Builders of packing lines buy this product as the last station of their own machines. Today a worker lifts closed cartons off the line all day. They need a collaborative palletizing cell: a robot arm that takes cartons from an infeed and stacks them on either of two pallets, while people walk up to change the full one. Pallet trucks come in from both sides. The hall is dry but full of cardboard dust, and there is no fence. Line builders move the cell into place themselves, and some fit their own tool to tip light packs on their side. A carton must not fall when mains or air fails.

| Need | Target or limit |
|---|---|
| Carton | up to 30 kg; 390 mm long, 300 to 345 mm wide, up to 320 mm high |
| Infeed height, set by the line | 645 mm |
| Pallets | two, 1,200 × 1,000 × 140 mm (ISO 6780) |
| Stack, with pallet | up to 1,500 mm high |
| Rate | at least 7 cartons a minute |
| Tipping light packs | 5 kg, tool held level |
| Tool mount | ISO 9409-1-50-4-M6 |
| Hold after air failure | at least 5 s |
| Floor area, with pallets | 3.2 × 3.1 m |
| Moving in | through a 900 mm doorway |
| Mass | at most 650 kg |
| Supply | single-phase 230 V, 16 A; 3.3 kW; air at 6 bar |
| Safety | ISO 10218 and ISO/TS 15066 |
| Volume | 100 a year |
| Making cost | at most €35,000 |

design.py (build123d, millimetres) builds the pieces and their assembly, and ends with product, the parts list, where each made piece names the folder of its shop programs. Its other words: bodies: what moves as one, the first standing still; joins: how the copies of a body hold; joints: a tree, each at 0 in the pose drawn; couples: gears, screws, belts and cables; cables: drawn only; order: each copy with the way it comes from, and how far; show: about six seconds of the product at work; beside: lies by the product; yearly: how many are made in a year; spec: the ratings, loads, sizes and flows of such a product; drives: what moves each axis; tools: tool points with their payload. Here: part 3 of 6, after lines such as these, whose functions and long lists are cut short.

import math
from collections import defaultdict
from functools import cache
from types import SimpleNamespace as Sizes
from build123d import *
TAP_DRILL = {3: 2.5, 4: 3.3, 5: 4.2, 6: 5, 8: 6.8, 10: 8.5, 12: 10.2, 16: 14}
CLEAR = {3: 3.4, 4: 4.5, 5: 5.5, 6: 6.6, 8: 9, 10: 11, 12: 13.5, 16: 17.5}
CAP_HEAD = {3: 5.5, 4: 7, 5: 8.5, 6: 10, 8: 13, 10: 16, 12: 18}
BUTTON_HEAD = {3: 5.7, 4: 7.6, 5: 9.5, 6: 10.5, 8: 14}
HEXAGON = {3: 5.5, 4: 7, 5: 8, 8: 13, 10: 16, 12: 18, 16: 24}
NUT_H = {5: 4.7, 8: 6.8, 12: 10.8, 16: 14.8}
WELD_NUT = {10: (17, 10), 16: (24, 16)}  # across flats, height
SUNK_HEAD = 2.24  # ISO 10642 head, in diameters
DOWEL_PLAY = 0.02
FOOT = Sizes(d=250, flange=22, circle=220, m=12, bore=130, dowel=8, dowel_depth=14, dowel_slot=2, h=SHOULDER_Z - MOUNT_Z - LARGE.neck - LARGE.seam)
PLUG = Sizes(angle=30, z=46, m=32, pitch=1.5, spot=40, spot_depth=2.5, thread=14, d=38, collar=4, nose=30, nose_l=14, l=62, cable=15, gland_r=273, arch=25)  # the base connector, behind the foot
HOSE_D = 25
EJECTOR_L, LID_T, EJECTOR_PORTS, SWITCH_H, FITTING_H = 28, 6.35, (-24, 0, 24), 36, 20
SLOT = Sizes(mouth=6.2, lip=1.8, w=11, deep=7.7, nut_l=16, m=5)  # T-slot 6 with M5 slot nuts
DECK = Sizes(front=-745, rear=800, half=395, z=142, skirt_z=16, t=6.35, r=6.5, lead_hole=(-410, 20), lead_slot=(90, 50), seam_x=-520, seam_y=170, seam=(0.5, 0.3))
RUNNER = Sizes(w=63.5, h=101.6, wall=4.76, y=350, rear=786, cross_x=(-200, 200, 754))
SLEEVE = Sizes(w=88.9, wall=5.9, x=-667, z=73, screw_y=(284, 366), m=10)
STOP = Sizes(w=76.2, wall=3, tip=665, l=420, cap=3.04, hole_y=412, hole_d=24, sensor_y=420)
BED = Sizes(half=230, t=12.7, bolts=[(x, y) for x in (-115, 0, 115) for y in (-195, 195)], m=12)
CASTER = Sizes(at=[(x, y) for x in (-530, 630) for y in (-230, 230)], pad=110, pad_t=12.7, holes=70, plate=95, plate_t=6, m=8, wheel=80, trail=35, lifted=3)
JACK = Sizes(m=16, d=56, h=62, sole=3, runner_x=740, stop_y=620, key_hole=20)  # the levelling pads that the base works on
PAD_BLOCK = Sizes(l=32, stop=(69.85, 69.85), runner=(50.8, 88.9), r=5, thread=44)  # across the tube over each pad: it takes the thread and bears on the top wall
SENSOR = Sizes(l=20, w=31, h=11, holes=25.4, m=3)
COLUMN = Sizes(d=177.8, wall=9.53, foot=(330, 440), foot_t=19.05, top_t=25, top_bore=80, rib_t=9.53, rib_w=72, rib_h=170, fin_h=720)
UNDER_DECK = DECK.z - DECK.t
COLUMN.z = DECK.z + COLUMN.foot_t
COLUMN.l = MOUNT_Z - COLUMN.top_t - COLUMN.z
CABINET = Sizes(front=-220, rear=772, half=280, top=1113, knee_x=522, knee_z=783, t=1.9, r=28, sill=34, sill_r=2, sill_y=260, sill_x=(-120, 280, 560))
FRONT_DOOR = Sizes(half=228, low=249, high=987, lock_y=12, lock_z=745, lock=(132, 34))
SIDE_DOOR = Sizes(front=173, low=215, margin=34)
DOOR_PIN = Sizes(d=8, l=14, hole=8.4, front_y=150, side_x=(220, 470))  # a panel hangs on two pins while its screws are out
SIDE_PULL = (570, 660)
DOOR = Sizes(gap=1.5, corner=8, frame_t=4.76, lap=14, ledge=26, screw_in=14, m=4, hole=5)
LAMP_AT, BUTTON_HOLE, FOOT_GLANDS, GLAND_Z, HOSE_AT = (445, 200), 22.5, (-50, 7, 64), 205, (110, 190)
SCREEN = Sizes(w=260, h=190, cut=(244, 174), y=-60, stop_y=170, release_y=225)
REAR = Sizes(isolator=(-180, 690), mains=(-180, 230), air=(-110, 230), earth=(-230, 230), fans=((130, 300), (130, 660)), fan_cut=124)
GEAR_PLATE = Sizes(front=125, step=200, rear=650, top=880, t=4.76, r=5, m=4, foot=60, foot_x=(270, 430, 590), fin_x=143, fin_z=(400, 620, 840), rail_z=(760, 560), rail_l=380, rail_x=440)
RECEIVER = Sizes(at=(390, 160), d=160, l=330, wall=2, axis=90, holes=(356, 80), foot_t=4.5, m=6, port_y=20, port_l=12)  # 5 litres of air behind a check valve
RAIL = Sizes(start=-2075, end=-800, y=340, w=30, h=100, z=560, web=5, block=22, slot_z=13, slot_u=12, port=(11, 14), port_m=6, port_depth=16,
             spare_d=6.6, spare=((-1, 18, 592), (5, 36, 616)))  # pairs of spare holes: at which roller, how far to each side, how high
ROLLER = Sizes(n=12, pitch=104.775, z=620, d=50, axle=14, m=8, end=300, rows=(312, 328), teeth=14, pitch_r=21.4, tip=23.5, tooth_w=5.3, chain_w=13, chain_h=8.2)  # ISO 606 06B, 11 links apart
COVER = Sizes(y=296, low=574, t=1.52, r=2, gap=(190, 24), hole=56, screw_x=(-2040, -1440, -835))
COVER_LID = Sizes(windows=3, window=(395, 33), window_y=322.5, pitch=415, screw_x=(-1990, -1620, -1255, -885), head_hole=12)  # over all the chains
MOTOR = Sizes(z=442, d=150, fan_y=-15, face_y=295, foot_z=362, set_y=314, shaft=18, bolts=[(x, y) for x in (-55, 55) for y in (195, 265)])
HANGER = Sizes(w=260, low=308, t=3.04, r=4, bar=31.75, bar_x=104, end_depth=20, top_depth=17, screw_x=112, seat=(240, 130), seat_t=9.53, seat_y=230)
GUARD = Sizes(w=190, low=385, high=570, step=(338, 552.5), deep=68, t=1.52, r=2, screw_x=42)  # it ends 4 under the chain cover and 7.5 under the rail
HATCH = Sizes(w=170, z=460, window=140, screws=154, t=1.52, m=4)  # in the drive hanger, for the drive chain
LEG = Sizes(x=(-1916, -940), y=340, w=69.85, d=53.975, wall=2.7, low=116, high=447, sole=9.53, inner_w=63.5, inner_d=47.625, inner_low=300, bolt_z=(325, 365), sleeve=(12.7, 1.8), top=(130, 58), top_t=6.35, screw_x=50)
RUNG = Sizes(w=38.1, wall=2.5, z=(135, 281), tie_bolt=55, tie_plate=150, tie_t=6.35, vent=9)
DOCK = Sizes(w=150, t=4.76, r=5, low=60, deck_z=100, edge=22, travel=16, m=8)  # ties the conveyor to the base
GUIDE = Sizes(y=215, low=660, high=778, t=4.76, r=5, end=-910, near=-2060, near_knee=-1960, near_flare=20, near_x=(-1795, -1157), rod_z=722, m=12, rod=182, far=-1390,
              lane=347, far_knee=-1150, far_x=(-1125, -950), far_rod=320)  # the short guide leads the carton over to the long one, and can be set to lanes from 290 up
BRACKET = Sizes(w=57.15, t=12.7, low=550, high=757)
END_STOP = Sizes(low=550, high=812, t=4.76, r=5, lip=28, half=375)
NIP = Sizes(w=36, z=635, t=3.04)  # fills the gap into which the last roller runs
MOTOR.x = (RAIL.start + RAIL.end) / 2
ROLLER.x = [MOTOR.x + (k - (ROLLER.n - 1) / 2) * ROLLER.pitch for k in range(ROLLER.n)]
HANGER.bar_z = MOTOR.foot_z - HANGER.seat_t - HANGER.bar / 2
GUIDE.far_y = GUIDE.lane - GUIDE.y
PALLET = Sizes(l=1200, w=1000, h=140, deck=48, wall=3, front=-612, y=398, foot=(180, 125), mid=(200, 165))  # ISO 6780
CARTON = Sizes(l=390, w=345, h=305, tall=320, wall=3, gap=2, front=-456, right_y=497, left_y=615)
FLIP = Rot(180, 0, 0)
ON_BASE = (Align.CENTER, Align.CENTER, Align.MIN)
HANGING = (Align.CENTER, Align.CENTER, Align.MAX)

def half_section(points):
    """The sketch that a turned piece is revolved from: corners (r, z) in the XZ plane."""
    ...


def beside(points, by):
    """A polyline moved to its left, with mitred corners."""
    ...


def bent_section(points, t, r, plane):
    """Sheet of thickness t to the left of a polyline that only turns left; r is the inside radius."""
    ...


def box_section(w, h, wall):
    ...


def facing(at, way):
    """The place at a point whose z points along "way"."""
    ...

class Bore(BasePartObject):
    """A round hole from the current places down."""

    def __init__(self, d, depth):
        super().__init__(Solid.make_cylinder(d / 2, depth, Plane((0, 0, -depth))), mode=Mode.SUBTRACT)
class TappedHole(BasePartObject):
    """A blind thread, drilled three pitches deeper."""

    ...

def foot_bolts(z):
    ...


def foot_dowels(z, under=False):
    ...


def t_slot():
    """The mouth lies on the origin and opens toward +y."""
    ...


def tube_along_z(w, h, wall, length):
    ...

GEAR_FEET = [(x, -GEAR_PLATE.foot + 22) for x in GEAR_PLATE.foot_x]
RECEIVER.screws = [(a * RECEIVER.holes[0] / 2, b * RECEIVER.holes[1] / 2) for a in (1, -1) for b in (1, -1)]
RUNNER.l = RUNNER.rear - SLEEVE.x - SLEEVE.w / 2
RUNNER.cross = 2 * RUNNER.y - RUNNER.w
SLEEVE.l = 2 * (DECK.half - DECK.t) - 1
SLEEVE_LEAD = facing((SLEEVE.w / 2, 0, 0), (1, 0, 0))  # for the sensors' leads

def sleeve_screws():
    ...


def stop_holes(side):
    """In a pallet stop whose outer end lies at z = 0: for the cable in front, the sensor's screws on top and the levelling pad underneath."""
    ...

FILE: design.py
def pallet_stop(side):
    """It stops the pallet, and is the base's outrigger."""
    holes = stop_holes(side)
    with BuildPart() as part:
        extrude(box_section(STOP.w, STOP.w, STOP.wall), amount=-STOP.l)
        with Locations(holes.lead):
            Bore(STOP.hole_d, STOP.wall + 1)
        with Locations(holes.sensor):
            Bore(SENSOR.m, STOP.wall)
        with Locations(holes.pad):
            Bore(CLEAR[JACK.m], STOP.wall)
    return part.part


@cache
def make_pallet_stop_left():
    return pallet_stop(1)


@cache
def make_pallet_stop_right():
    return pallet_stop(-1)


@cache
def make_stop_cap():
    with BuildPart() as part:
        with BuildSketch():
            RectangleRounded(STOP.w - 2, STOP.w - 2, 2 * STOP.wall)
        extrude(amount=STOP.cap)
    return part.part


SENSOR.screws, SENSOR.lead = [Pos(0, a * SENSOR.holes / 2, SENSOR.h) for a in (1, -1)], (-SENSOR.l / 2, 0, SENSOR.h / 2)


@cache
def make_sensor():
    """A photo-electric switch that looks along +x."""
    with BuildPart() as part:
        Box(SENSOR.l, SENSOR.w, SENSOR.h, align=ON_BASE)
        fillet(part.edges().filter_by(Axis.Z), 2)
        with Locations(facing((SENSOR.l / 2, 0, SENSOR.h / 2), (1, 0, 0))):
            Bore(8, 1)
        with Locations(SENSOR.screws):
            Bore(CLEAR[SENSOR.m], SENSOR.h)
    return part.part


@cache
def make_bed_plate():
    with BuildPart() as part:
        with BuildSketch():
            RectangleRounded(RUNNER.cross_x[1] - RUNNER.cross_x[0] - RUNNER.w - 24, 2 * BED.half, 10)
            with Locations(BED.bolts):
                Circle(BED.m / 2, mode=Mode.SUBTRACT)
        extrude(amount=BED.t)
    return part.part


CASTER.screws = [(a * CASTER.holes / 2, b * CASTER.holes / 2) for a in (1, -1) for b in (1, -1)]
CASTER.h = UNDER_DECK - CASTER.pad_t


@cache
def make_caster_pad():
    with BuildPart() as part:
        with BuildSketch():
            RectangleRounded(CASTER.pad, CASTER.pad, 8)
            with Locations(CASTER.screws):
                Circle(CASTER.m / 2, mode=Mode.SUBTRACT)
        extrude(amount=CASTER.pad_t)
    return part.part


CASTER.axle = Pos(CASTER.trail, 0, CASTER.lifted + CASTER.wheel / 2) * Rot(90, 0, 0)


@cache
def make_caster():
    """Plate, swivel race and fork; the wheel is off the floor while the base stands on its pads"""
    c, neck = CASTER, CASTER.h - 24
    with BuildPart() as part:
        with BuildSketch(Plane.XY.offset(c.h)):
            RectangleRounded(c.plate, c.plate, 10)
            with Locations(c.screws):
                Circle(CLEAR[c.m] / 2, mode=Mode.SUBTRACT)
        extrude(amount=-c.plate_t)
        with Locations((0, 0, neck)):
            Cylinder(c.holes / 2, c.h - neck, align=ON_BASE)
        with BuildSketch(Plane.XZ):
            Polygon((-26, neck), (c.trail - 14, 32), (c.trail + 12, 32), (c.trail + 12, 60), (28, neck), align=None)
        extrude(amount=21, both=True)
        with Locations(c.axle):
            Cylinder(c.wheel / 2 + 8, 32, mode=Mode.SUBTRACT)
            Cylinder(5, 42)
    return part.part


@cache
def make_caster_wheel():
    with BuildPart() as part:
        revolve(half_section([(5.05, -15), (CASTER.wheel / 2, -15, 3), (CASTER.wheel / 2, 15, 3), (5.05, 15)]), Axis.Z)
    return part.part


# ================================================================ pedestal
@cache
def make_column():
    with BuildPart() as part:
        with BuildSketch():
            Circle(COLUMN.d / 2)
            Circle(COLUMN.d / 2 - COLUMN.wall, mode=Mode.SUBTRACT)
        extrude(amount=COLUMN.l)
    return part.part


@cache
def make_column_foot():
    with BuildPart() as part:
        with BuildSketch():
            RectangleRounded(*COLUMN.foot, 20)
            Circle(COLUMN.top_bore / 2, mode=Mode.SUBTRACT)
            with Locations(BED.bolts):
                Circle(CLEAR[BED.m] / 2 + 0.25, mode=Mode.SUBTRACT)
        extrude(amount=COLUMN.foot_t)
    return part.part


def column_top_profile(stock=0):
    spigot = COLUMN.d / 2 - COLUMN.wall - 0.5
    return [(COLUMN.top_bore / 2, -5, 2), (spigot, -5, 1), (spigot, 0), (FOOT.d / 2, 0, 1), (FOOT.d / 2, COLUMN.top_t + stock, 1 + stock), (COLUMN.top_bore / 2, COLUMN.top_t + stock, 2 + stock)]


@cache
def make_column_top():
    with BuildPart() as part:
        revolve(half_section(column_top_profile()), Axis.Z)
        with Locations(foot_bolts(COLUMN.top_t)):
            Bore(FOOT.m, COLUMN.top_t)
        with Locations(foot_dowels(COLUMN.top_t)):
            Bore(FOOT.dowel - DOWEL_PLAY, COLUMN.top_t)
    return part.part


@cache
def make_column_rib():
    with BuildPart() as part:
        with BuildSketch():
            Polygon((12, 0), (COLUMN.rib_w, 0), (COLUMN.rib_w, 15), (15, COLUMN.rib_h), (0, COLUMN.rib_h), (0, 12), align=None)
        extrude(amount=COLUMN.rib_t)
    return part.part


@cache
def make_column_fin():
    """The rear rib, which also steadies the gear plate."""
    with BuildPart() as part:
        with BuildSketch():
            Polygon((12, 0), (COLUMN.rib_w, 0), (COLUMN.rib_w, COLUMN.fin_h), (0, COLUMN.fin_h), (0, 12), align=None)
            with Locations([(GEAR_PLATE.fin_x - COLUMN.d / 2, z - COLUMN.z) for z in GEAR_PLATE.fin_z]):
                Circle(3, mode=Mode.SUBTRACT)
        extrude(amount=COLUMN.rib_t)
    return part.part


# ================================================================ cabinet
def cabinet_outline():
    """Seen from the right, from the rear foot over the top to the front foot."""
    c = CABINET
    return [(c.rear, DECK.z), (c.rear, c.knee_z), (c.knee_x, c.top), (c.front, c.top), (c.front, DECK.z)]


def on_slope(y, down=0.0):
    """A place on the slope, "down" from its middle; x runs across the cabinet."""
    c = CABINET
    fall = Vector(c.rear - c.knee_x, 0, c.knee_z - c.top).normalized()
    return Plane(Vector((c.rear + c.knee_x) / 2, y, (c.top + c.knee_z) / 2) + fall * down, x_dir=(0, 1, 0), z_dir=(-fall.Z, 0, fall.X)).location


STOP_AT, RESET_AT, RELEASE_AT = on_slope(SCREEN.stop_y, -45), on_slope(SCREEN.stop_y, 55), on_slope(SCREEN.release_y, 55)


ARM_GLAND = Rot(0, 0, PLUG.angle) * Pos(PLUG.gland_r, 0, CABINET.top)


def on_rear(y, z):
    return Plane((CABINET.rear, y, z), x_dir=(0, 1, 0), z_dir=(1, 0, 0)).location


def on_front(y, z):
    return Plane((CABINET.front, y, z), x_dir=(0, -1, 0), z_dir=(-1, 0, 0)).location


def front_opening(grow):
    f = FRONT_DOOR
    with BuildSketch() as opening:
        with Locations((0, (f.low + f.high) / 2)):
            RectangleRounded(2 * (f.half + grow), f.high - f.low + 2 * grow, max(DOOR.corner + grow, 6))
    return opening.sketch


FRONT_SCREWS = [(side * (FRONT_DOOR.half - DOOR.screw_in), z) for side in (1, -1) for z in (FRONT_DOOR.low + DOOR.screw_in, FRONT_DOOR.high - DOOR.screw_in)]


def side_corners(grow):
    """The side door follows the back, slope and top."""
    edge = beside(cabinet_outline(), SIDE_DOOR.margin - grow)
    front, low = SIDE_DOOR.front - grow, SIDE_DOOR.low - grow
    return [(front, low), (edge[0][0], low), edge[1], edge[2], (front, edge[2][1])]


def side_opening(grow):
    with BuildSketch() as opening:
        Polygon(*side_corners(grow), align=None)
        fillet(opening.vertices(), max(DOOR.corner + grow, 6))
    return opening.sketch


SIDE_SCREWS = [(round(x), round(z)) for k, (x, z) in enumerate(side_corners(-DOOR.screw_in)) if k != 3]
FRONT_PINS = [(side * DOOR_PIN.front_y, FRONT_DOOR.high - DOOR.screw_in) for side in (1, -1)]
SIDE_PINS = [(x, SIDE_SCREWS[-1][1]) for x in DOOR_PIN.side_x]


@cache
def make_cabinet_wrap():
    """Front, top, slope and back in one sheet."""
    c = CABINET
    with BuildPart() as part:
        extrude(bent_section(cabinet_outline(), c.t, c.r, Plane.XZ), amount=c.half - c.t, both=True)
        extrude(on_front(0, 0) * front_opening(0), amount=-c.t, mode=Mode.SUBTRACT)
        with Locations([on_front(y, GLAND_Z) for y in FOOT_GLANDS] + [on_rear(*REAR.air)]):
            Bore(16.5, c.t)
        with Locations(on_rear(*REAR.earth)):
            Bore(CLEAR[EARTH.m], c.t)
        with Locations((0, 0, c.top)):
            Bore(FOOT.d + 4, c.t)
        with Locations((*HOSE_AT, c.top)):
            Bore(32.5, c.t)
        with Locations(ARM_GLAND):
            Bore(25.5, c.t)
        with Locations([Pos(LAMP_AT[0], side * LAMP_AT[1], c.top) for side in (1, -1)] + [STOP_AT, RESET_AT, RELEASE_AT, on_rear(*REAR.isolator), on_rear(*REAR.mains)]):
            Bore(BUTTON_HOLE, c.t)
        with Locations(on_slope(SCREEN.y)):
            Box(*SCREEN.cut, 3 * c.t, mode=Mode.SUBTRACT)
        with Locations([on_rear(*at) for at in REAR.fans]):
            Box(REAR.fan_cut, REAR.fan_cut, 3 * c.t, mode=Mode.SUBTRACT)
    return part.part


@cache
def make_cabinet_side_right():
    c, low = CABINET, DECK.z + CABINET.t + CABINET.sill_r + 1
    with BuildPart() as part:
        with BuildSketch(Plane.XZ.offset(c.half)) as wall:
            Polygon(*[(x, max(z, low)) for x, z in cabinet_outline()], align=None)
            fillet(wall.vertices().filter_by(lambda p: p.Y > low + 1), c.r + c.t)
            add(side_opening(0), mode=Mode.SUBTRACT)
        extrude(amount=-c.t)
        extrude(bent_section([(-c.half, low + 10), (-c.half, DECK.z), (-c.half + c.sill, DECK.z)], c.t, c.sill_r, Plane.YZ.offset(c.front + 6)), amount=c.rear - c.front - 12, dir=(1, 0, 0))
        with Locations([(x, -c.sill_y, DECK.z + c.t) for x in c.sill_x]):
            Bore(7.5, c.t)
    return part.part


@cache
def make_cabinet_side_left():
    with BuildPart() as part:
        add(mirror(make_cabinet_side_right(), Plane.XZ, mode=Mode.PRIVATE))
    return part.part


def door_frame(opening, screws, pins):
    """A ledge that is spot welded behind an opening"""
    with BuildPart() as part:
        with BuildSketch():
            add(opening(DOOR.lap))
            add(opening(-DOOR.ledge), mode=Mode.SUBTRACT)
            with Locations(screws):
                Circle(DOOR.m / 2, mode=Mode.SUBTRACT)
            with Locations(pins):
                Circle(DOOR_PIN.hole / 2, mode=Mode.SUBTRACT)
        extrude(amount=DOOR.frame_t)
    return part.part


@cache
def make_front_frame():
    return door_frame(front_opening, FRONT_SCREWS, FRONT_PINS)


@cache
def make_side_frame():
    return door_frame(side_opening, SIDE_SCREWS, SIDE_PINS)


@cache
def make_front_door():
    with BuildPart() as part:
        with BuildSketch():
            add(front_opening(-DOOR.gap))
            with Locations(FRONT_SCREWS):
                Circle(DOOR.hole / 2, mode=Mode.SUBTRACT)
            with Locations((-FRONT_DOOR.lock_y, FRONT_DOOR.lock_z)):
                Rectangle(*FRONT_DOOR.lock, mode=Mode.SUBTRACT)
        extrude(amount=CABINET.t)
    return part.part


@cache
def make_side_door():
    with BuildPart() as part:
        with BuildSketch():
            add(side_opening(-DOOR.gap))
            with Locations(SIDE_SCREWS):
                Circle(DOOR.hole / 2, mode=Mode.SUBTRACT)
            with Locations(SIDE_PULL):
                Rectangle(*FRONT_DOOR.lock, mode=Mode.SUBTRACT)
        extrude(amount=CABINET.t)
    return part.part


@cache
def make_door_pin():
    with BuildPart() as part:
        revolve(half_section([(0, 0), (DOOR_PIN.d / 2, 0), (DOOR_PIN.d / 2, DOOR_PIN.l, 1), (0, DOOR_PIN.l)]), Axis.Z)
    return part.part


def snap_in(face, cut, high, deep):
    """A bezel on the sheet at z = 0, a body through the cut-out and two barbs behind the sheet."""
    w, h, t = cut[0] - 0.4, cut[1] - 0.4, CABINET.t
    with BuildPart() as part:
        with BuildSketch():
            RectangleRounded(*face, 5)
        extrude(amount=high)
        chamfer(part.faces().sort_by(Axis.Z)[-1].edges(), high / 3)
        Box(w, h, deep, align=HANGING)
        with BuildSketch(Plane.XZ):
            Polygon((w / 2 + 0.7, -t - 0.05), (-w / 2 - 0.7, -t - 0.05), (-w / 2, -t - 7), (w / 2, -t - 7), align=None)
        extrude(amount=h / 5, both=True)
    return part.part


@cache
def make_door_handle():
    w, h = FRONT_DOOR.lock
    with BuildPart() as part:
        add(snap_in((w + 12, h + 10), FRONT_DOOR.lock, 3, 20))
        with Locations((14, 0, 3)):
            Box(w - 44, h - 8, 19, align=HANGING, mode=Mode.SUBTRACT)
        with Locations((-w / 2 + 18, 0, 3)):
            Bore(24, 14)
    return part.part


@cache
def make_touch_panel():
    with BuildPart() as part:
        add(snap_in((SCREEN.w, SCREEN.h), SCREEN.cut, 6, 36))
        with Locations((0, 0, 6)):
            Box(SCREEN.w - 40, SCREEN.h - 40, 1.5, align=HANGING, mode=Mode.SUBTRACT)
    return part.part


def vent(deep):
    with BuildPart() as part:
        add(snap_in((REAR.fan_cut + 24,) * 2, (REAR.fan_cut,) * 2, 6, deep))
        with Locations((0, 0, 6)), GridLocations(1, 15, 1, 7):
            Box(REAR.fan_cut - 16, 8, deep + 6, align=HANGING, mode=Mode.SUBTRACT)
    return part.part


# name: head as (r, z), thread, its length, bore
DEVICES = {"Lamp base": ([(28, 0), (28, 10)], 22, 20), "Stop button": ([(15, 0), (15, 10), (11, 10), (11, 18), (20, 18), (20, 32, 6), (8, 32)], 22, 36),
           "Reset button": ([(15, 0), (15, 10, 2), (11, 10), (11, 13)], 22, 36), "Isolator": ([(32, 0), (32, 8, 2), (18, 8), (15, 34)], 22, 36),
           "Release button": ([(15, 0), (15, 16, 1), (12, 16), (12, 10)], 22, 36),
           "Mains inlet": ([(19, 0), (19, 5), (15, 5), (15, 26, 1), (12, 26), (12, 10)], 22, 36), "Air inlet": ([(11, 0), (11, 6), (6, 6), (6, 24, 1)], 16, 16, 6.2),
           "Cable gland": ([(11, 0), (11, 4), (8, 4), (8, 7), (11, 7), (11, 25, 3), (7, 25)], 16, 10, 10.2),
           "Arm gland": ([(15, 0), (15, 5), (12, 5), (12, 8), (15, 8), (15, 24, 3), (10, 24)], 25, 10, PLUG.cable + 0.2),
           "Hose gland": ([(21, 0), (21, 7), (18, 7), (18, 30, 2), (14, 30)], 32, 12, HOSE_D + 0.4)}

def panel_device(head, d, deep, bore=0):
    """A lamp, button or gland: its head (r, z) stands on the sheet at z = 0, its thread passes through."""
    with BuildPart() as part:
        revolve(half_section([(bore / 2, -deep), (d / 2, -deep, 0.5), (d / 2, 0), *head, (bore / 2, head[-1][1])]), Axis.Z)
    return part.part


@cache
def make_lamp_dome():
    with BuildPart() as part:
        with BuildSketch(Plane.XZ):
            with BuildLine():
                Polyline((0, 34), (0, 0), (27, 0), (27, 10))
                EllipticalCenterArc((0, 10), 27, 24, start_angle=0, arc_size=90)
            make_face()
        revolve(axis=Axis.Z)
    return part.part


def lock_nut(d):
    return hexagon_nut(d, d + 7, 5)


# ================================================================ electrical gear
# name: width, height, depth, x, z, side of the gear plate (-1 right, +1 left)
BOXED = {"Robot controller": (340, 230, 130, 440, 730, 1), "Servo supply": (300, 130, 110, 440, 465, 1), "Brake resistor": (220, 60, 40, 440, 300, 1),
         "Conveyor inverter": (80, 150, 130, 560, 330, -1), "Air unit": (130, 110, 60, 330, 320, -1), "Bus fuse": (60, 30, 25, 250, 465, 1)}
# name: width, height, depth, rail, x of each copy
RAILED = {"Breaker": (36, 85, 70, 0, (590,)), "Contactor": (45, 80, 86, 0, (510, 440)), "Safety relay": (23, 99, 114, 0, (370,)),
          "Logic supply": (40, 125, 113, 1, (580,)), "Brake supply": (40, 125, 113, 1, (515,)), "Terminal block": (150, 56, 42, 1, (400,)), "Fuse block": (37, 72, 70, 1, (298,))}
EAR_T, TOP_HAT = 7, (35, 27, 7.5, 1)  # EN 60715 TH35
EARTH = Sizes(at=(250, 235), seat_at=(77, 230), guard_at=(77, 345), m=5, thread=10, h=16, lug=16, lug_z=7)


def ears(size):
    w, h = size[:2]
    return [(x, side * (h / 2 + 9)) for x in ((-w / 2 + 20, w / 2 - 20) if w > 200 else (0,)) for side in (1, -1)]


def on_gear_plate(x, z, side):
    y = COLUMN.rib_t / 2
    return Plane((x, -y - GEAR_PLATE.t if side < 0 else -y, z), x_dir=(-side, 0, 0), z_dir=(0, side, 0)).location


def rail_screws(z):
    return [on_gear_plate(GEAR_PLATE.rail_x + a * (GEAR_PLATE.rail_l / 2 - 12), z, -1) for a in (1, -1)]


def gear_holes():
    """The threads of the gear plate, as x and z."""
    places = [on_gear_plate(*size[3:]) * Pos(*ear) for size in BOXED.values() for ear in ears(size)] + [at for z in GEAR_PLATE.rail_z for at in rail_screws(z)]
    return [(round(at.position.X, 1), round(at.position.Z, 1)) for at in places]


@cache
def make_gear_plate():
    g, y = GEAR_PLATE, -COLUMN.rib_t / 2
    with BuildPart() as part:
        with BuildSketch(Plane.XZ.offset(-y)) as wall:
            Polygon((g.step, DECK.z + 20), (g.rear, DECK.z + 20), (g.rear, g.top), (g.front, g.top), (g.front, DECK.z + 120), (g.step, DECK.z + 60), align=None)
            with Locations(gear_holes()):
                Circle(g.m / 2, mode=Mode.SUBTRACT)
            with Locations(EARTH.at):
                Circle(CLEAR[EARTH.m] / 2, mode=Mode.SUBTRACT)
            with Locations([(g.fin_x, z) for z in g.fin_z]):
                Circle(3.75, mode=Mode.SUBTRACT)
        extrude(amount=g.t)
        extrude(bent_section([(-g.foot, DECK.z), (y, DECK.z), (y, DECK.z + 20)], g.t, g.r, Plane.YZ.offset(g.step)), amount=g.rear - g.step, dir=(1, 0, 0))
        with Locations([(x, y, DECK.z + g.t) for x, y in GEAR_FEET]):
            Bore(7.5, g.t)
    return part.part


def boxed_unit(size):
    """A case that stands off the plate on its ears, with a terminal strip at the bottom and a vented front."""
    w, h, deep = size[:3]
    with BuildPart() as part:
        with Locations((0, 0, EAR_T - 1)):
            Box(w, h, deep, align=ON_BASE)
        with Locations([(x, y - math.copysign(4, y), 0) for x, y in ears(size)]):
            Box(20, 24, EAR_T, align=ON_BASE)
        with Locations([(x, y, EAR_T) for x, y in ears(size)]):
            Bore(CLEAR[GEAR_PLATE.m], EAR_T)
        with Locations((0, -h / 2 + 10, deep + EAR_T - 1)):
            Box(w - 16, 12, 8, align=ON_BASE)
        with Locations((0, 8, deep + EAR_T - 1)), GridLocations(w / 8, 1, 6, 1):
            Box(w / 20, h / 2, 2, align=HANGING, mode=Mode.SUBTRACT)
    return part.part


RECEIVER.ports = [facing((RECEIVER.l / 2, a * RECEIVER.port_y, RECEIVER.axis), (1, 0, 0)) for a in (1, -1)]  # inlet and outlet
RECEIVER.switch = facing((0, 0, RECEIVER.axis + RECEIVER.d / 2 - 1), (0, 0, 1))


@cache
def make_air_receiver():
    """A vessel that lies on two feet; the check valve is in its inlet, and the pressure switch stands on top."""
    r, half = RECEIVER, RECEIVER.l / 2
    with BuildPart() as part:
        for inset, mode in ((0, Mode.ADD), (r.wall, Mode.SUBTRACT)):
            with BuildSketch(Plane.XY.offset(r.axis)) as shell:
                RectangleRounded(r.l - 2 * inset, r.d - 2 * inset, r.d / 4 - inset)
                split(bisect_by=Plane.XZ)
            revolve(shell.sketch, Axis((0, 0, r.axis), (1, 0, 0)), mode=mode)
        with Locations([(a * (half - 22), 0, 0) for a in (1, -1)]):
            Box(92, r.holes[1] + 24, r.foot_t, align=ON_BASE)
        with Locations([(a * (half - 60), 0, 0) for a in (1, -1)]):
            Box(r.foot_t, 20, r.axis - r.d / 2 + 1.5, align=ON_BASE)
        with Locations([(x, y, r.foot_t) for x, y in r.screws]):
            Bore(CLEAR[r.m], r.foot_t)
        with Locations(r.ports):
            Cylinder(8, r.port_l, align=ON_BASE)
        with Locations([at * Pos(0, 0, r.port_l) for at in r.ports]):
            Bore(6.1, 6)
            Bore(4, r.port_l + r.wall + 1)
        with Locations(r.switch):
            Cylinder(10, SWITCH_H, align=ON_BASE)
    return part.part


@cache
def make_earth_stud():
    """Screwed into the sheet at z = 0: serrated washer, hexagon, two ring lugs and a nut."""
    with BuildPart() as part:
        revolve(half_section([*shank(EARTH.m, EARTH.thread), (6, 0), (6, 1), (3, 1), (3, EARTH.h, 0.5), (0, EARTH.h)]), Axis.Z)
        for z in (1, EARTH.lug_z + 1):
            with BuildSketch(Plane.XY.offset(z)):
                RegularPolygon(5, 6, major_radius=False)
            extrude(amount=EARTH.lug_z - 2)
        with BuildSketch(Plane.XY.offset(EARTH.lug_z - 1)):
            SlotOverall(2 * EARTH.lug, 11, rotation=90)
        extrude(amount=2)
    return part.part


@cache
def make_top_hat_rail():
    wide, web, high, t = TOP_HAT
    half = [(web / 2, 0), (web / 2, high - t), (wide / 2, high - t), (wide / 2, high), (web / 2 - t, high), (web / 2 - t, t)]
    with BuildPart() as part:
        with BuildSketch(Plane.YZ):
            Polygon(*half, *[(-y, z) for y, z in half[::-1]], align=None)
        extrude(amount=GEAR_PLATE.rail_l / 2, both=True)
        with Locations([(a * (GEAR_PLATE.rail_l / 2 - 12), 0, t) for a in (1, -1)]):
            Bore(CLEAR[GEAR_PLATE.m], t)
    return part.part


def railed_unit(size):
    """A modular device whose clip grips the top-hat rail."""
    (w, h, deep), (wide, web, high, t) = size[:3], TOP_HAT
    with BuildPart() as part:
        with BuildSketch(Plane.YZ):
            with Locations((0, high - 3)):
                Rectangle(h, deep * 0.7, align=(Align.CENTER, Align.MIN))
                Rectangle(45, deep, align=(Align.CENTER, Align.MIN))
            Rectangle(wide - 1.2, 2 * high, mode=Mode.SUBTRACT)
            with Locations((0, high - t / 2)):
                Rectangle(wide, t, mode=Mode.SUBTRACT)
        extrude(amount=w / 2, both=True)
    return part.part


# ================================================================ conveyor
def rail_section():
    """x runs outward from the web's inner face; each block has a slot outward, a slot up or down and a screw port."""
    r = RAIL
    with BuildSketch() as section:
        Rectangle(r.web, r.h, align=Align.MIN)
        with Locations((0, 0), (0, r.h - r.block)):
            Rectangle(r.w, r.block, align=Align.MIN)
        fillet(section.vertices(), 2)
        with Locations(Pos(r.slot_u, r.h), Pos(r.slot_u, 0) * Rot(0, 0, 180), *[Pos(r.w, z) * Rot(0, 0, -90) for z in (r.slot_z, r.h - r.slot_z)]):
            add(t_slot(), mode=Mode.SUBTRACT)
        with Locations(r.port, (r.port[0], r.h - r.port[1])):
            Circle(TAP_DRILL[r.port_m] / 2, mode=Mode.SUBTRACT)
    return section.sketch


@cache
def make_conveyor_rail():
    """Drawn as the left rail; the right one is the same, turned end for end."""
    r = RAIL
    with BuildPart() as part:
        extrude(Plane.YZ * rail_section(), amount=r.end - r.start, dir=(1, 0, 0))
        with Locations(rail_holes()):
            Bore(CLEAR[ROLLER.m], r.web)
        with Locations(rail_ports()):
            Bore(r.port_m, r.port_depth)
        with Locations(rail_spare_holes()):
            Bore(r.spare_d, r.web)
    return part.part


def rail_holes():
    return [facing((x - RAIL.start, RAIL.web, ROLLER.z - RAIL.z), (0, 1, 0)) for x in ROLLER.x]


def rail_spare_holes():
    return [facing((ROLLER.x[k] + a * aside - RAIL.start, RAIL.web, z - RAIL.z), (0, 1, 0)) for k, aside, z in RAIL.spare for a in (1, -1)]


def rail_ports():
    return [facing((x, RAIL.port[0], z), (way, 0, 0)) for x, way in ((0, -1), (RAIL.end - RAIL.start, 1)) for z in (RAIL.port[1], RAIL.h - RAIL.port[1])]


def sprocket_outline():
    with BuildSketch() as outline:
        Circle(ROLLER.tip)
        with PolarLocations(ROLLER.tip - 1.6, ROLLER.teeth):
            Circle(3.3, mode=Mode.SUBTRACT)
    return outline.sketch


@cache
def make_roller():
    """Tube, bearing heads and a double sprocket; z runs across the conveyor."""
    r, near, far = ROLLER.d / 2, -RAIL.y + 4, RAIL.y - 4
    with BuildPart() as part:
        revolve(half_section([(ROLLER.axle / 2 + 0.04, near), (r, near, 1), (r, ROLLER.end, 1), (15, ROLLER.end), (15, far), (ROLLER.axle / 2 + 0.04, far), (ROLLER.axle / 2 + 0.04, ROLLER.end - 20),
                              (r - 1.5, ROLLER.end - 20), (r - 1.5, near + 20), (ROLLER.axle / 2 + 0.04, near + 20)]), Axis.Z)
        for y in ROLLER.rows:
            with BuildSketch(Plane.XY.offset(y)):
                add(sprocket_outline())
                Circle(12, mode=Mode.SUBTRACT)
            extrude(amount=ROLLER.tooth_w / 2, both=True)
    return part.part


@cache
def make_roller_axle():
    r, end = ROLLER.axle / 2, RAIL.y
    with BuildPart() as part:
        revolve(half_section([(0, -end), (r + 2, -end), (r + 2, -end + 3.8), (r, -end + 3.8), (r, end - 3.8), (r + 2, end - 3.8), (r + 2, end), (0, end)]), Axis.Z)
        with Locations(Pos(0, 0, end), Pos(0, 0, -end) * FLIP):
            Bore(ROLLER.m, 18)
    return part.part


def chain_loop(centres, inner, outer):
    with BuildSketch() as loop:
        for r, mode in ((outer, Mode.ADD), (inner, Mode.SUBTRACT)):
            if len(centres) == 2:
                SlotCenterToCenter(math.dist(*centres), 2 * r, mode=mode)
            else:
                add(offset(Polygon(*centres, align=None, mode=Mode.PRIVATE), r, mode=Mode.PRIVATE), mode=mode)
    return loop.sketch


def chain(centres):
    """A closed roller chain round sprockets: its plates on each side of the teeth, without single links"""
    c = ROLLER
    with BuildPart() as part:
        extrude(chain_loop(centres, c.pitch_r - c.chain_h / 2, c.pitch_r + c.chain_h / 2), amount=c.chain_w / 2, both=True)
        extrude(chain_loop(centres, c.pitch_r - c.chain_h, c.tip + 0.02), amount=c.tooth_w / 2 + 0.2, both=True, mode=Mode.SUBTRACT)
    return part.part


@cache
def make_chain_cover():
    c, top = COVER, RAIL.z + RAIL.h + COVER.t
    with BuildPart() as part:
        extrude(bent_section([(RAIL.y + RAIL.w, top), (c.y, top), (c.y, c.low), (RAIL.y - 1, c.low)], c.t, c.r, Plane.YZ.offset(RAIL.start)), amount=RAIL.end - RAIL.start, dir=(1, 0, 0))
        with Locations([facing((x, c.y, ROLLER.z), (0, -1, 0)) for x in ROLLER.x]):
            Bore(c.hole, c.t)
        with Locations((MOTOR.x, RAIL.y - 1, c.low)):  # the drive chain comes in here
            Box(c.gap[0], 2 * c.gap[1], 3 * c.t, mode=Mode.SUBTRACT)
        with Locations([(x, RAIL.y + RAIL.slot_u, top) for x in c.screw_x + COVER_LID.screw_x]):
            Bore(6, c.t)
        with BuildSketch(Plane.XY.offset(top)):
            with Locations((MOTOR.x, COVER_LID.window_y)), GridLocations(COVER_LID.pitch, 1, COVER_LID.windows, 1):
                RectangleRounded(*COVER_LID.window, 4)
        extrude(amount=-c.t, mode=Mode.SUBTRACT)
    return part.part


@cache
def make_cover_lid():
    """Comes off alone: the cover's own screws stand in its large holes."""
    near = COVER.y + COVER.t + COVER.r
    with BuildPart() as part:
        with BuildSketch():
            with Locations((RAIL.start, near)):
                RectangleRounded(RAIL.end - RAIL.start - 1, RAIL.y + RAIL.w - near, 3, align=Align.MIN)
            for xs, d in ((COVER_LID.screw_x, 6), (COVER.screw_x, COVER_LID.head_hole)):
                with Locations([(x, RAIL.y + RAIL.slot_u) for x in xs]):
                    Circle(d / 2, mode=Mode.SUBTRACT)
        extrude(amount=COVER.t)
    return part.part


@cache
def make_cover_end():
    """Closes the chain cover where no end stop does"""
    with BuildPart() as part:
        with BuildSketch():
            with Locations((COVER.y + COVER.t, COVER.low + COVER.t)):
                RectangleRounded(RAIL.y - 1 - COVER.y - COVER.t, RAIL.z + RAIL.h - COVER.low - COVER.t, COVER.r, align=Align.MIN)
        extrude(amount=COVER.t)
    return part.part


@cache
def make_gearmotor():
    """A foot-mounted helical gearmotor; z runs along its shaft and -y down to its feet."""
    m, r, drop = MOTOR, MOTOR.d / 2, MOTOR.z - MOTOR.foot_z
    with BuildPart() as part:
        revolve(half_section([(0, m.fan_y), (r, m.fan_y, 12), (r, m.fan_y + 70), (r - 6, m.fan_y + 70), (r - 6, 170), (r - 12, 170), (r - 12, m.face_y, 6), (m.shaft / 2 + 0.04, m.face_y),
                              (m.shaft / 2 + 0.04, m.face_y - 22), (14.1, m.face_y - 22), (14.1, m.face_y - 34.2), (0, m.face_y - 34.2)]), Axis.Z)
        with Locations((0, 0, 112)), PolarLocations(r - 4, 24):
            Box(8, 3, 105)
        with Locations((r + 10, 0, 110)):  # terminal box
            Box(44, 70, 80)
        with Locations((0, -drop + 5, 230)):
            Box(136, 10, 100)
        with Locations((0, -drop + 15, 230)):
            Box(70, 24, 100)
        with Locations([facing((x, -drop + 10, y), (0, 1, 0)) for x, y in m.bolts]):
            Bore(CLEAR[8], 10)
        with Locations([(x, 0, m.face_y) for x in (-GUARD.screw_x, GUARD.screw_x)]):
            Bore(6, 12)
    return part.part


@cache
def make_gearmotor_shaft():
    m, end = MOTOR, ROLLER.rows[1] + 8
    with BuildPart() as part:
        revolve(half_section([(0, m.face_y - 34.1), (14, m.face_y - 34.1), (14, m.face_y - 22.1), (m.shaft / 2, m.face_y - 22.1), (m.shaft / 2, end, 1), (0, end)]), Axis.Z)
        with Locations((m.shaft / 2 - 0.5, 0, end - 14)):  # DIN 6885 key
            Box(6, 6, 24)
    return part.part


SPROCKET_SCREW = facing((0, 16, MOTOR.set_y), (0, 1, 0))


@cache
def make_motor_sprocket():
    y = ROLLER.rows[1]
    with BuildPart() as part:
        extrude(Plane.XY.offset(y) * sprocket_outline(), amount=ROLLER.tooth_w / 2, both=True)
        with Locations((0, 0, y)):
            Cylinder(16, 20, align=HANGING)
            Cylinder(MOTOR.shaft / 2, 50, mode=Mode.SUBTRACT)
        with Locations((MOTOR.shaft / 2, 0, y)):
            Box(5.6, 6, 50, mode=Mode.SUBTRACT)
        with Locations(SPROCKET_SCREW):
            Bore(5, 9)
    return part.part


@cache
def make_motor_hanger():
    """Its flange lies under the rail; the slots set the chain's tension."""
    h, y = HANGER, RAIL.y + RAIL.w
    with BuildPart() as part:
        extrude(bent_section([(y, h.low), (y, RAIL.z), (RAIL.y, RAIL.z)], h.t, h.r, Plane.YZ), amount=h.w / 2, both=True)
        with Locations([(a * h.screw_x, RAIL.y + RAIL.slot_u, RAIL.z) for a in (1, -1)]):
            Bore(6, h.t)
        with BuildSketch(Plane.XZ.offset(-y)):
            with Locations([(a * h.bar_x, h.bar_z) for a in (1, -1)]):
                SlotCenterToCenter(8, CLEAR[8], rotation=90)
        extrude(amount=h.t, mode=Mode.SUBTRACT)
    return part.part


HATCH_AT = Plane((0, RAIL.y + RAIL.w, HATCH.z), x_dir=(-1, 0, 0), z_dir=(0, 1, 0)).location
HATCH_SCREWS = GridLocations(HATCH.screws, HATCH.screws, 2, 2).locations


@cache
def make_drive_hanger():
    """The hanger on the chains' side, with a window to the motor's sprocket."""
    with BuildPart() as part:
        add(make_motor_hanger())
        with BuildSketch(Plane(HATCH_AT)):
            RectangleRounded(HATCH.window, HATCH.window, 10)
            with Locations(HATCH_SCREWS):
                Circle(HATCH.m / 2)
        extrude(amount=-HANGER.t, mode=Mode.SUBTRACT)
    return part.part


@cache
def make_hanger_lid():
    with BuildPart() as part:
        with BuildSketch():
            RectangleRounded(HATCH.w, HATCH.w, 6)
            with Locations(HATCH_SCREWS):
                Circle(CLEAR[HATCH.m] / 2, mode=Mode.SUBTRACT)
        extrude(amount=HATCH.t)
    return part.part


HANGER.bar_l = 2 * (RAIL.y + RAIL.w - HANGER.t)
SEAT_SCREWS = [HANGER.seat_y + a * (HANGER.seat[1] / 2 - 20) for a in (1, -1)]
BAR_ENDS, BAR_TOP = [facing((0, a * HANGER.bar_l / 2, 0), (0, a, 0)) for a in (1, -1)], [Pos(0, y, HANGER.bar / 2) for y in SEAT_SCREWS]


@cache
def make_motor_bar():
    h = HANGER
    with BuildPart() as part:
        Box(h.bar, h.bar_l, h.bar)
        with Locations(BAR_ENDS):
            TappedHole(8, h.end_depth)
        with Locations(BAR_TOP):
            TappedHole(8, h.top_depth)
    return part.part


@cache
def make_motor_seat():
    h = HANGER
    with BuildPart() as part:
        with BuildSketch():
            with Locations((0, h.seat_y)):
                RectangleRounded(*h.seat, 6)
            with Locations([(a * h.bar_x, y) for a in (1, -1) for y in SEAT_SCREWS]):
                Circle(CLEAR[8] / 2, mode=Mode.SUBTRACT)
            with Locations(MOTOR.bolts):
                Circle(4, mode=Mode.SUBTRACT)
            with Locations(EARTH.seat_at):
                Circle(EARTH.m / 2, mode=Mode.SUBTRACT)
        extrude(amount=h.seat_t)
    return part.part


@cache
def make_chain_guard():
    g, y, bend = GUARD, MOTOR.face_y, GUARD.t + GUARD.r
    with BuildPart() as part:
        extrude(bent_section([(-g.w / 2, y + g.deep), (-g.w / 2, y), (g.w / 2, y), (g.w / 2, y + g.deep)], g.t, g.r, Plane.XY.offset(g.low + bend + 1)), amount=g.high - g.low - bend - 1, dir=(0, 0, 1))
        extrude(bent_section([(y, g.low + 20), (y, g.low), (y + g.deep, g.low)], g.t, g.r, Plane.YZ), amount=g.w / 2 - bend - 1, both=True)
        with Locations((0, *g.step)):
            Box(2 * g.w, g.deep, g.high, align=(Align.CENTER, Align.MIN, Align.MIN), mode=Mode.SUBTRACT)
        with Locations(facing((0, y, MOTOR.z), (0, -1, 0))):
            Bore(28, g.t)
        with Locations([facing((a * g.screw_x, y, MOTOR.z), (0, -1, 0)) for a in (1, -1)]):
            Bore(CLEAR[6], g.t)
        with Locations((*EARTH.guard_at, g.low + g.t)):
            Bore(CLEAR[EARTH.m], g.t)
    return part.part


def cross_holes(w, heights):
    return [facing((-w / 2, 0, z), (-1, 0, 0)) for z in heights]


def cross_bolted(w, d, wall, low, high, holes, hole):
    """An upright tube with bolt holes along x."""
    with BuildPart() as part:
        extrude(Plane.XY.offset(low) * box_section(w, d, wall), amount=high - low)
        with Locations(cross_holes(w, holes)):
            Bore(hole, w)
    return part.part


def crush_sleeve(length):
    """Welded across a tube, it takes the bolt's pull off the walls"""
    d, wall = LEG.sleeve
    with BuildPart() as part:
        with BuildSketch():
            Circle(d / 2)
            Circle(d / 2 - wall, mode=Mode.SUBTRACT)
        extrude(amount=length)
    return part.part


@cache
def make_leg_sleeve():
    return crush_sleeve(LEG.inner_w)


@cache
def make_rung_sleeve():
    return crush_sleeve(RUNG.w)


LEG.sleeve_hole = LEG.sleeve[0] + 0.1
LEG.inner_high = RAIL.z - LEG.top_t
LEG.inner_holes = [*LEG.bolt_z, 2 * LEG.bolt_z[1] - LEG.bolt_z[0]]
RUNG.l = 2 * LEG.y - LEG.d
RUNG.tie_l = LEG.x[1] - LEG.x[0] - RUNG.w - 2 * RUNG.tie_t


@cache
def make_outer_leg():
    return cross_bolted(LEG.w, LEG.d, LEG.wall, LEG.low, LEG.high, LEG.bolt_z, CLEAR[8])


@cache
def make_inner_leg():
    return cross_bolted(LEG.inner_w, LEG.inner_d, LEG.wall, LEG.inner_low, LEG.inner_high, LEG.inner_holes, LEG.sleeve_hole)


@cache
def make_leg_sole():
    with BuildPart() as part:
        with BuildSketch():
            RectangleRounded(LEG.w - 3, LEG.d - 3, 5)
            Circle(CLEAR[16] / 2, mode=Mode.SUBTRACT)
        extrude(amount=LEG.sole)
    return part.part


LEG.top_holes = [(a * LEG.screw_x, RAIL.y + RAIL.slot_u - LEG.y) for a in (1, -1)]


@cache
def make_leg_head():
    with BuildPart() as part:
        with BuildSketch():
            RectangleRounded(*LEG.top, 5)
            with Locations(LEG.top_holes):
                Circle(3.25, mode=Mode.SUBTRACT)
        extrude(amount=LEG.top_t)
    return part.part


RUNG_VENT = facing((0, RUNG.w / 2, 0), (0, 1, 0))


@cache
def make_upper_rung():
    with BuildPart() as part:
        extrude(box_section(RUNG.w, RUNG.w, RUNG.wall), amount=RUNG.l / 2, both=True)
        with Locations(RUNG_VENT):
            Bore(RUNG.vent, RUNG.wall)
    return part.part


@cache
def make_lower_rung():
    return cross_bolted(RUNG.w, RUNG.w, RUNG.wall, -RUNG.l / 2, RUNG.l / 2, (-RUNG.tie_bolt, RUNG.tie_bolt), LEG.sleeve_hole)


@cache
def make_tie():
    return tube_along_z(RUNG.w, RUNG.w, RUNG.wall, RUNG.tie_l)


@cache
def make_tie_plate():
    with BuildPart() as part:
        with BuildSketch():
            RectangleRounded(RUNG.tie_plate, RUNG.w + 8, 4)
            with Locations((-RUNG.tie_bolt, 0), (0, 0), (RUNG.tie_bolt, 0)):  # the middle hole vents the tube
                Circle(CLEAR[8] / 2, mode=Mode.SUBTRACT)
        extrude(amount=RUNG.tie_t)
    return part.part


@cache
def make_dock_link():
    """A channel between the rear stand and the deck's front skirt; its slots leave the conveyor free to be levelled."""
    k, x = DOCK, LEG.x[1] + RUNG.w / 2
    with BuildPart() as part:
        extrude(bent_section([(x, RUNG.z[0] + k.edge), (x, k.low), (DECK.front, k.low), (DECK.front, k.deck_z + k.edge + k.travel / 2)], k.t, k.r, Plane.XZ), amount=k.w / 2, both=True)
        with Locations([facing((x, a * RUNG.tie_bolt, RUNG.z[0]), (-1, 0, 0)) for a in (1, -1)]):
            Bore(CLEAR[k.m], k.t)
        with BuildSketch(Plane.YZ.offset(DECK.front)):
            with Locations([(a * RUNG.tie_bolt, k.deck_z) for a in (1, -1)]):
                SlotCenterToCenter(k.travel, CLEAR[k.m], rotation=90)
        extrude(amount=-k.t, mode=Mode.SUBTRACT)
    return part.part


@cache
def make_levelling_foot():
    with BuildPart() as part:
        revolve(half_section([(0, 0), (46, 0), (46, 5, 2), (22, 12), (11, 32), (8, 32), (8, 160, 1), (0, 160)]), Axis.Z)
        with BuildSketch(Plane.XY.offset(32)):
            RegularPolygon(9.5, 6, major_radius=False)
        extrude(amount=12)
    return part.part


def guide(face):
    """face: the corners of the side that the carton runs along, with the bend of the lead-in."""
    with BuildPart() as part:
        extrude(bent_section(face, GUIDE.t, GUIDE.r, Plane.XY.offset(GUIDE.low)), amount=GUIDE.high - GUIDE.low, dir=(0, 0, 1))
        fillet(part.edges().filter_by(lambda e: abs(e.length - GUIDE.t) < 0.01), 3)
    return part.part


@cache
def make_long_guide():
    return guide([(GUIDE.end, -GUIDE.y), (GUIDE.near_knee, -GUIDE.y), (GUIDE.near, -GUIDE.y - GUIDE.near_flare)])


@cache
def make_short_guide():
    return guide([(GUIDE.far, GUIDE.y), (GUIDE.far_knee, GUIDE.far_y), (GUIDE.end, GUIDE.far_y)])


def guide_stud(length):
    with BuildPart() as part:
        revolve(half_section([(0, 0), (11, 0), (11, 3, 1), (GUIDE.m / 2, 3), (GUIDE.m / 2, length, 0.8), (0, length)]), Axis.Z)
    return part.part


BRACKET.screw_z = (RAIL.z + RAIL.slot_z, RAIL.z + RAIL.h - RAIL.slot_z)


def bracket_hole(z):
    return facing((0, BRACKET.t, z), (0, 1, 0))


@cache
def make_guide_bracket():
    with BuildPart() as part:
        with Locations((0, 0, BRACKET.low)):
            Box(BRACKET.w, BRACKET.t, BRACKET.high - BRACKET.low, align=(Align.CENTER, Align.MIN, Align.MIN))
        with Locations([bracket_hole(z) for z in BRACKET.screw_z]):
            Bore(CLEAR[SLOT.m], BRACKET.t)
        with Locations(bracket_hole(GUIDE.rod_z)):
            Bore(CLEAR[GUIDE.m], BRACKET.t)
    return part.part


END_SCREWS = [(side * (RAIL.y + RAIL.port[0]), RAIL.z + z) for side in (1, -1) for z in (RAIL.port[1], RAIL.h - RAIL.port[1])]


@cache
def make_end_stop():
    e, x = END_STOP, RAIL.end
    with BuildPart() as part:
        extrude(bent_section([(x + e.lip, e.high), (x, e.high), (x, e.low), (x + e.lip, e.low)], e.t, e.r, Plane.XZ), amount=e.half, both=True)
        with Locations([facing((x, y, z), (-1, 0, 0)) for y, z in END_SCREWS]):
            Bore(7, e.t)
    return part.part


@cache
def make_nip_guard():
    with BuildPart() as part:
        with BuildSketch():
            with Locations((0, 2 - RAIL.y)):
                Rectangle(NIP.w, RAIL.y + COVER.y - 4, align=(Align.MAX, Align.MIN))
        extrude(amount=NIP.t)
    return part.part


# ================================================================ pallets and cartons
def pallet_form(inset):
    p = PALLET
    with BuildPart() as part:
        with BuildSketch(Plane.XY.offset(inset)):
            RectangleRounded(p.l - 2 * inset, p.w - 2 * inset, 22 - inset)
        extrude(amount=p.h - 2 * inset)
        fillet(part.faces().sort_by(Axis.Z)[-1].edges(), 5 - inset)
        for plane, span, foot, mid in ((Plane.XZ, p.l, p.foot[0], p.mid[0]), (Plane.YZ, p.w, p.foot[1], p.mid[1])):
            gap = span / 2 - foot - mid / 2
            with BuildSketch(plane) as forks:
                with Locations([(a * (mid + gap) / 2, 0) for a in (1, -1)]):
                    Trapezoid(gap + 20 + 2 * inset, 2 * (p.h - p.deck + inset), 84)
                fillet(forks.vertices(), 28 + inset)
            extrude(amount=p.l, both=True, mode=Mode.SUBTRACT)
    return part.part


@cache
def make_pallet():
    """Nine feet under a closed deck, blow moulded."""
    with BuildPart() as part:
        add(pallet_form(0))
        add(pallet_form(PALLET.wall), mode=Mode.SUBTRACT)
    return part.part


def carton(h):
    with BuildPart() as part:
        Box(CARTON.l, CARTON.w, h, align=ON_BASE)
        fillet(part.edges(), 3)
        with Locations((0, 0, CARTON.wall)):  # empty
            Box(CARTON.l - 2 * CARTON.wall, CARTON.w - 2 * CARTON.wall, h - 2 * CARTON.wall, align=ON_BASE, mode=Mode.SUBTRACT)
        with Locations((0, 0, h)):  # the seam between the flaps
            Box(CARTON.l, 2, 2, align=HANGING, mode=Mode.SUBTRACT)
    return part.part


# ================================================================ standard parts
def shank(m, length, top=0):
    return [(0, -length), (m / 2, -length, min(0.6, 0.12 * m)), (m / 2, top)]


def keyed(profile, across, depth):
    """A turned screw with a hexagon socket in its top."""
    with BuildPart() as part:
        revolve(half_section(profile), Axis.Z)
        with BuildSketch(Plane.XY.offset(profile[-1][1])):
            RegularPolygon(across / 2, 6, major_radius=False)
        extrude(amount=-depth, mode=Mode.SUBTRACT)
    return part.part


@cache
def cap_screw(m, length):
    return keyed([*shank(m, length), (CAP_HEAD[m] / 2, 0), (CAP_HEAD[m] / 2, m, m / 11), (0, m)], {3: 2.5, 4: 3, 5: 4, 6: 5, 8: 6, 10: 8, 12: 10}[m], 0.55 * m)


@cache
def button_screw(m, length):
    r, h = BUTTON_HEAD[m] / 2, 0.55 * m
    return keyed([*shank(m, length), (r, 0), (r, 0.15 * h), (0.9 * r, 0.4 * h), (0.4 * r, h), (0, h)], {3: 2, 4: 2.5, 5: 3, 6: 4, 8: 5}[m] * 0.98, 0.6 * h)


@cache
def sunk_screw(m, length):
    r = SUNK_HEAD * m / 2
    return keyed([*shank(m, length, m / 2 - r), (r, 0), (0, 0)], {4: 2.5, 5: 3, 6: 4}[m], 0.44 * m)


@cache
def set_screw(m, length):
    return keyed([*shank(m, length), (0, 0)], m / 2, 0.6 * m)


@cache
def hex_bolt(m, length):
    with BuildPart() as part:
        with BuildSketch():
            RegularPolygon(HEXAGON[m] / 2, 6, major_radius=False)
        extrude(amount={8: 5.3, 12: 7.5}[m])
        revolve(half_section([*shank(m, length), (0, 0)]), Axis.Z)
    return part.part


def hexagon_nut(m, across, h):
    with BuildPart() as part:
        with BuildSketch():
            RegularPolygon(across / 2, 6, major_radius=False)
            Circle(m / 2, mode=Mode.SUBTRACT)
        extrude(amount=h)
    return part.part


def nut(m):
    return hexagon_nut(m, HEXAGON[m], NUT_H[m])


def weld_nut(m):
    return hexagon_nut(m, *WELD_NUT[m])


@cache
def dowel(d, length):
    with BuildPart() as part:
        revolve(half_section([(0, 0), (d / 2, 0, d / 10), (d / 2, length, d / 10), (0, length)]), Axis.Z)
    return part.part


PULL_THREAD = 3


def pull_dowel(d, length):
    """DIN 7979: it is drawn out by the thread in its top, which lies at z = 0."""
    with BuildPart() as part:
        revolve(half_section([(0, -length), (d / 2, -length, d / 10), (d / 2, 0, 0.2), (0, 0)]), Axis.Z)
        Bore(TAP_DRILL[PULL_THREAD], length / 2)
    return part.part


def slot_nut(m):
    """Lies along x under the lips of a T-slot whose face is z = 0."""
    with BuildPart() as part:
        with Locations((0, 0, -SLOT.lip)):
            Box(SLOT.nut_l, SLOT.w - 1.4, 3.6, align=HANGING)
        with Locations((0, 0, -0.4)):
            Box(SLOT.nut_l, SLOT.mouth - 0.4, 2, align=HANGING)
        Bore(m, SLOT.deep)
    return part.part


# ================================================================ places, bodies, joins and order of assembly
PLACES, BODIES, PIECES, JOINS, ORDER = defaultdict(list), defaultdict(list, frame=[]), {}, [], []
UP, DOWN, LEFT, RIGHT, FRONT, BACK = (0, 0, 1), (0, 0, -1), (0, 1, 0), (0, -1, 0), (-1, 0, 0), (1, 0, 0)
HERE = Location()


def point(at, p=(0, 0, 0)):
    return [round(c, 3) for c in (at * Pos(*p)).position]


def way_of(at, local=UP):
    return [round(c, 6) for c in (at * Pos(*local)).position - at.position]


def copies(piece, shape):
    return [at * shape for at in PLACES[piece]]


def place(piece, body, at):
    PLACES[piece].append(at)
    BODIES[body].append(f"{piece}-{len(PLACES[piece])}")
    return BODIES[body][-1]


def join(kind, base, *others):
    JOINS.extend([other, base, kind] for other in others)


def standard(name, norm, finish):
    PIECES[name] = {"bought": norm, "finish": finish}
    return name


def fastener(kind, m, length=0):
    norm, finish = {"Cap screw": ("ISO4762", "zinc steel"), "Button screw": ("ISO7380", "stainless steel"), "Sunk screw": ("ISO10642", "stainless steel"),
                    "Set screw": ("ISO4026", "blackened steel"), "Bolt": ("ISO4017", "zinc steel"), "Nut": ("ISO4032", "zinc steel"), "Dowel": ("ISO2338", "steel")}[kind]
    size = f"{m}x{length}" if kind == "Dowel" else f"M{m}x{length}" if length else f"M{m}"
    return standard(f"{kind} {size}", f"{norm} {size}", finish)


class Stage:
    """A run of assembly steps: the main one, or a group that is built aside."""

    def __init__(self, name=None):
        self.name, self.steps = name, [] if name else ORDER

    def step(self, names, way, travel, **more):
        self.steps.append({"put": list(names), **({"from": list(way), "travel": travel} if way else {}), **more})
        return names

    def put(self, piece, at=HERE, way=None, travel=0, body="frame", **more):
        return self.step([place(piece, body, at)], way, travel, **more)[0]

    def put_all(self, piece, places, way, travel, body="frame"):
        return self.step([place(piece, body, at) for at in places], way, travel)

    def unit(self, parts, way=None, travel=0):
        return self.step([place(*part) for part in parts], way, travel)

    def fit(self, piece, places, travel, body="frame"):
        """Each goes in along its own axis; those that point alike go in together."""
        alike = defaultdict(list)
        for at in places:
            alike[tuple(way_of(at))].append(at)
        return [name for way, some in alike.items() for name in self.put_all(piece, some, way, travel, body)]

    def screw(self, kind, m, length, places, body="frame"):
        return self.fit(fastener(kind, m, length), places, length + 2, body)

    def take(self, group, way=None, travel=0):
        ORDER.append({"group": group.name, "steps": group.steps})
        self.step(["@" + group.name], way, travel)


cell = Stage()

# ---------------------------------------------------------------- base: MIG welded upside down on its deck
base = Stage("base")
deck = base.put("Deck")
sleeve_at = Pos(SLEEVE.x, 0, SLEEVE.z) * Rot(-90, 0, 0)
tube = Stage("stop sleeve")
sleeve = tube.put("Stop sleeve", sleeve_at)
join("weld", sleeve, *tube.fit(f"Weld nut M{SLEEVE.m}", [sleeve_at * at for at in sleeve_screws()], 10))
base.take(tube, DOWN, 130)
runners, REAR_PADS = [], [Pos(JACK.runner_x, side * RUNNER.y, 0) for side in (1, -1)]
for side, pad in zip((1, -1), REAR_PADS):
    tube = Stage(f"runner {'left' if side > 0 else 'right'}")
    runners.append(tube.put("Runner", Plane((RUNNER.rear - RUNNER.l / 2, side * RUNNER.y, UNDER_DECK - RUNNER.h / 2), x_dir=LEFT, z_dir=BACK).location))
    join("weld", runners[-1], tube.put("Runner block", pad * Pos(0, 0, UNDER_DECK - RUNNER.wall - PAD_BLOCK.runner[1]), BACK, 70))
    base.take(tube, DOWN, 130)
join("weld", deck, *runners)
join("weld", sleeve, *runners)
crosses = base.put_all("Cross tube", [Pos(x, 0, UNDER_DECK - RUNNER.h / 2) * Rot(90, 0, 0) for x in RUNNER.cross_x], DOWN, 130)
for runner in runners:
    join("weld", runner, *crosses)
join("weld", deck, *crosses, base.put("Bed plate", Pos(0, 0, UNDER_DECK - BED.t), DOWN, 130), *base.put_all("Caster pad", [Pos(x, y, CASTER.h) for x, y in CASTER.at], DOWN, 130))
on_wheels = Stage("base on casters")
on_wheels.take(base)
for x, y in CASTER.at:
    at = Pos(x, y, 0) * Rot(0, 0, -90 if y > 0 else 90)
    on_wheels.unit([("Caster", "frame", at), ("Caster wheel", "frame", at * CASTER.axle)], DOWN, 130)
    on_wheels.screw("Button screw", CASTER.m, 16, [at * Pos(a, b, CASTER.h - CASTER.plate_t) * FLIP for a, b in CASTER.screws])
for pad in REAR_PADS:
    on_wheels.unit([("Levelling pad", "frame", pad), ("Pad sole", "frame", pad)], DOWN, JACK.h)
join("snap", sleeve, *on_wheels.fit("Sleeve grommet", [sleeve_at * SLEEVE_LEAD * Pos(0, 0, -SLEEVE.wall)], 15))
join("snap", deck, on_wheels.put("Slot edging", Pos(*DECK.lead_hole, UNDER_DECK), UP, 15))
cell.take(on_wheels)

stop_float = (SLEEVE.w - 2 * SLEEVE.wall - STOP.w) / 2  # the set screws push each stop to the back of the sleeve
SENSORS = []
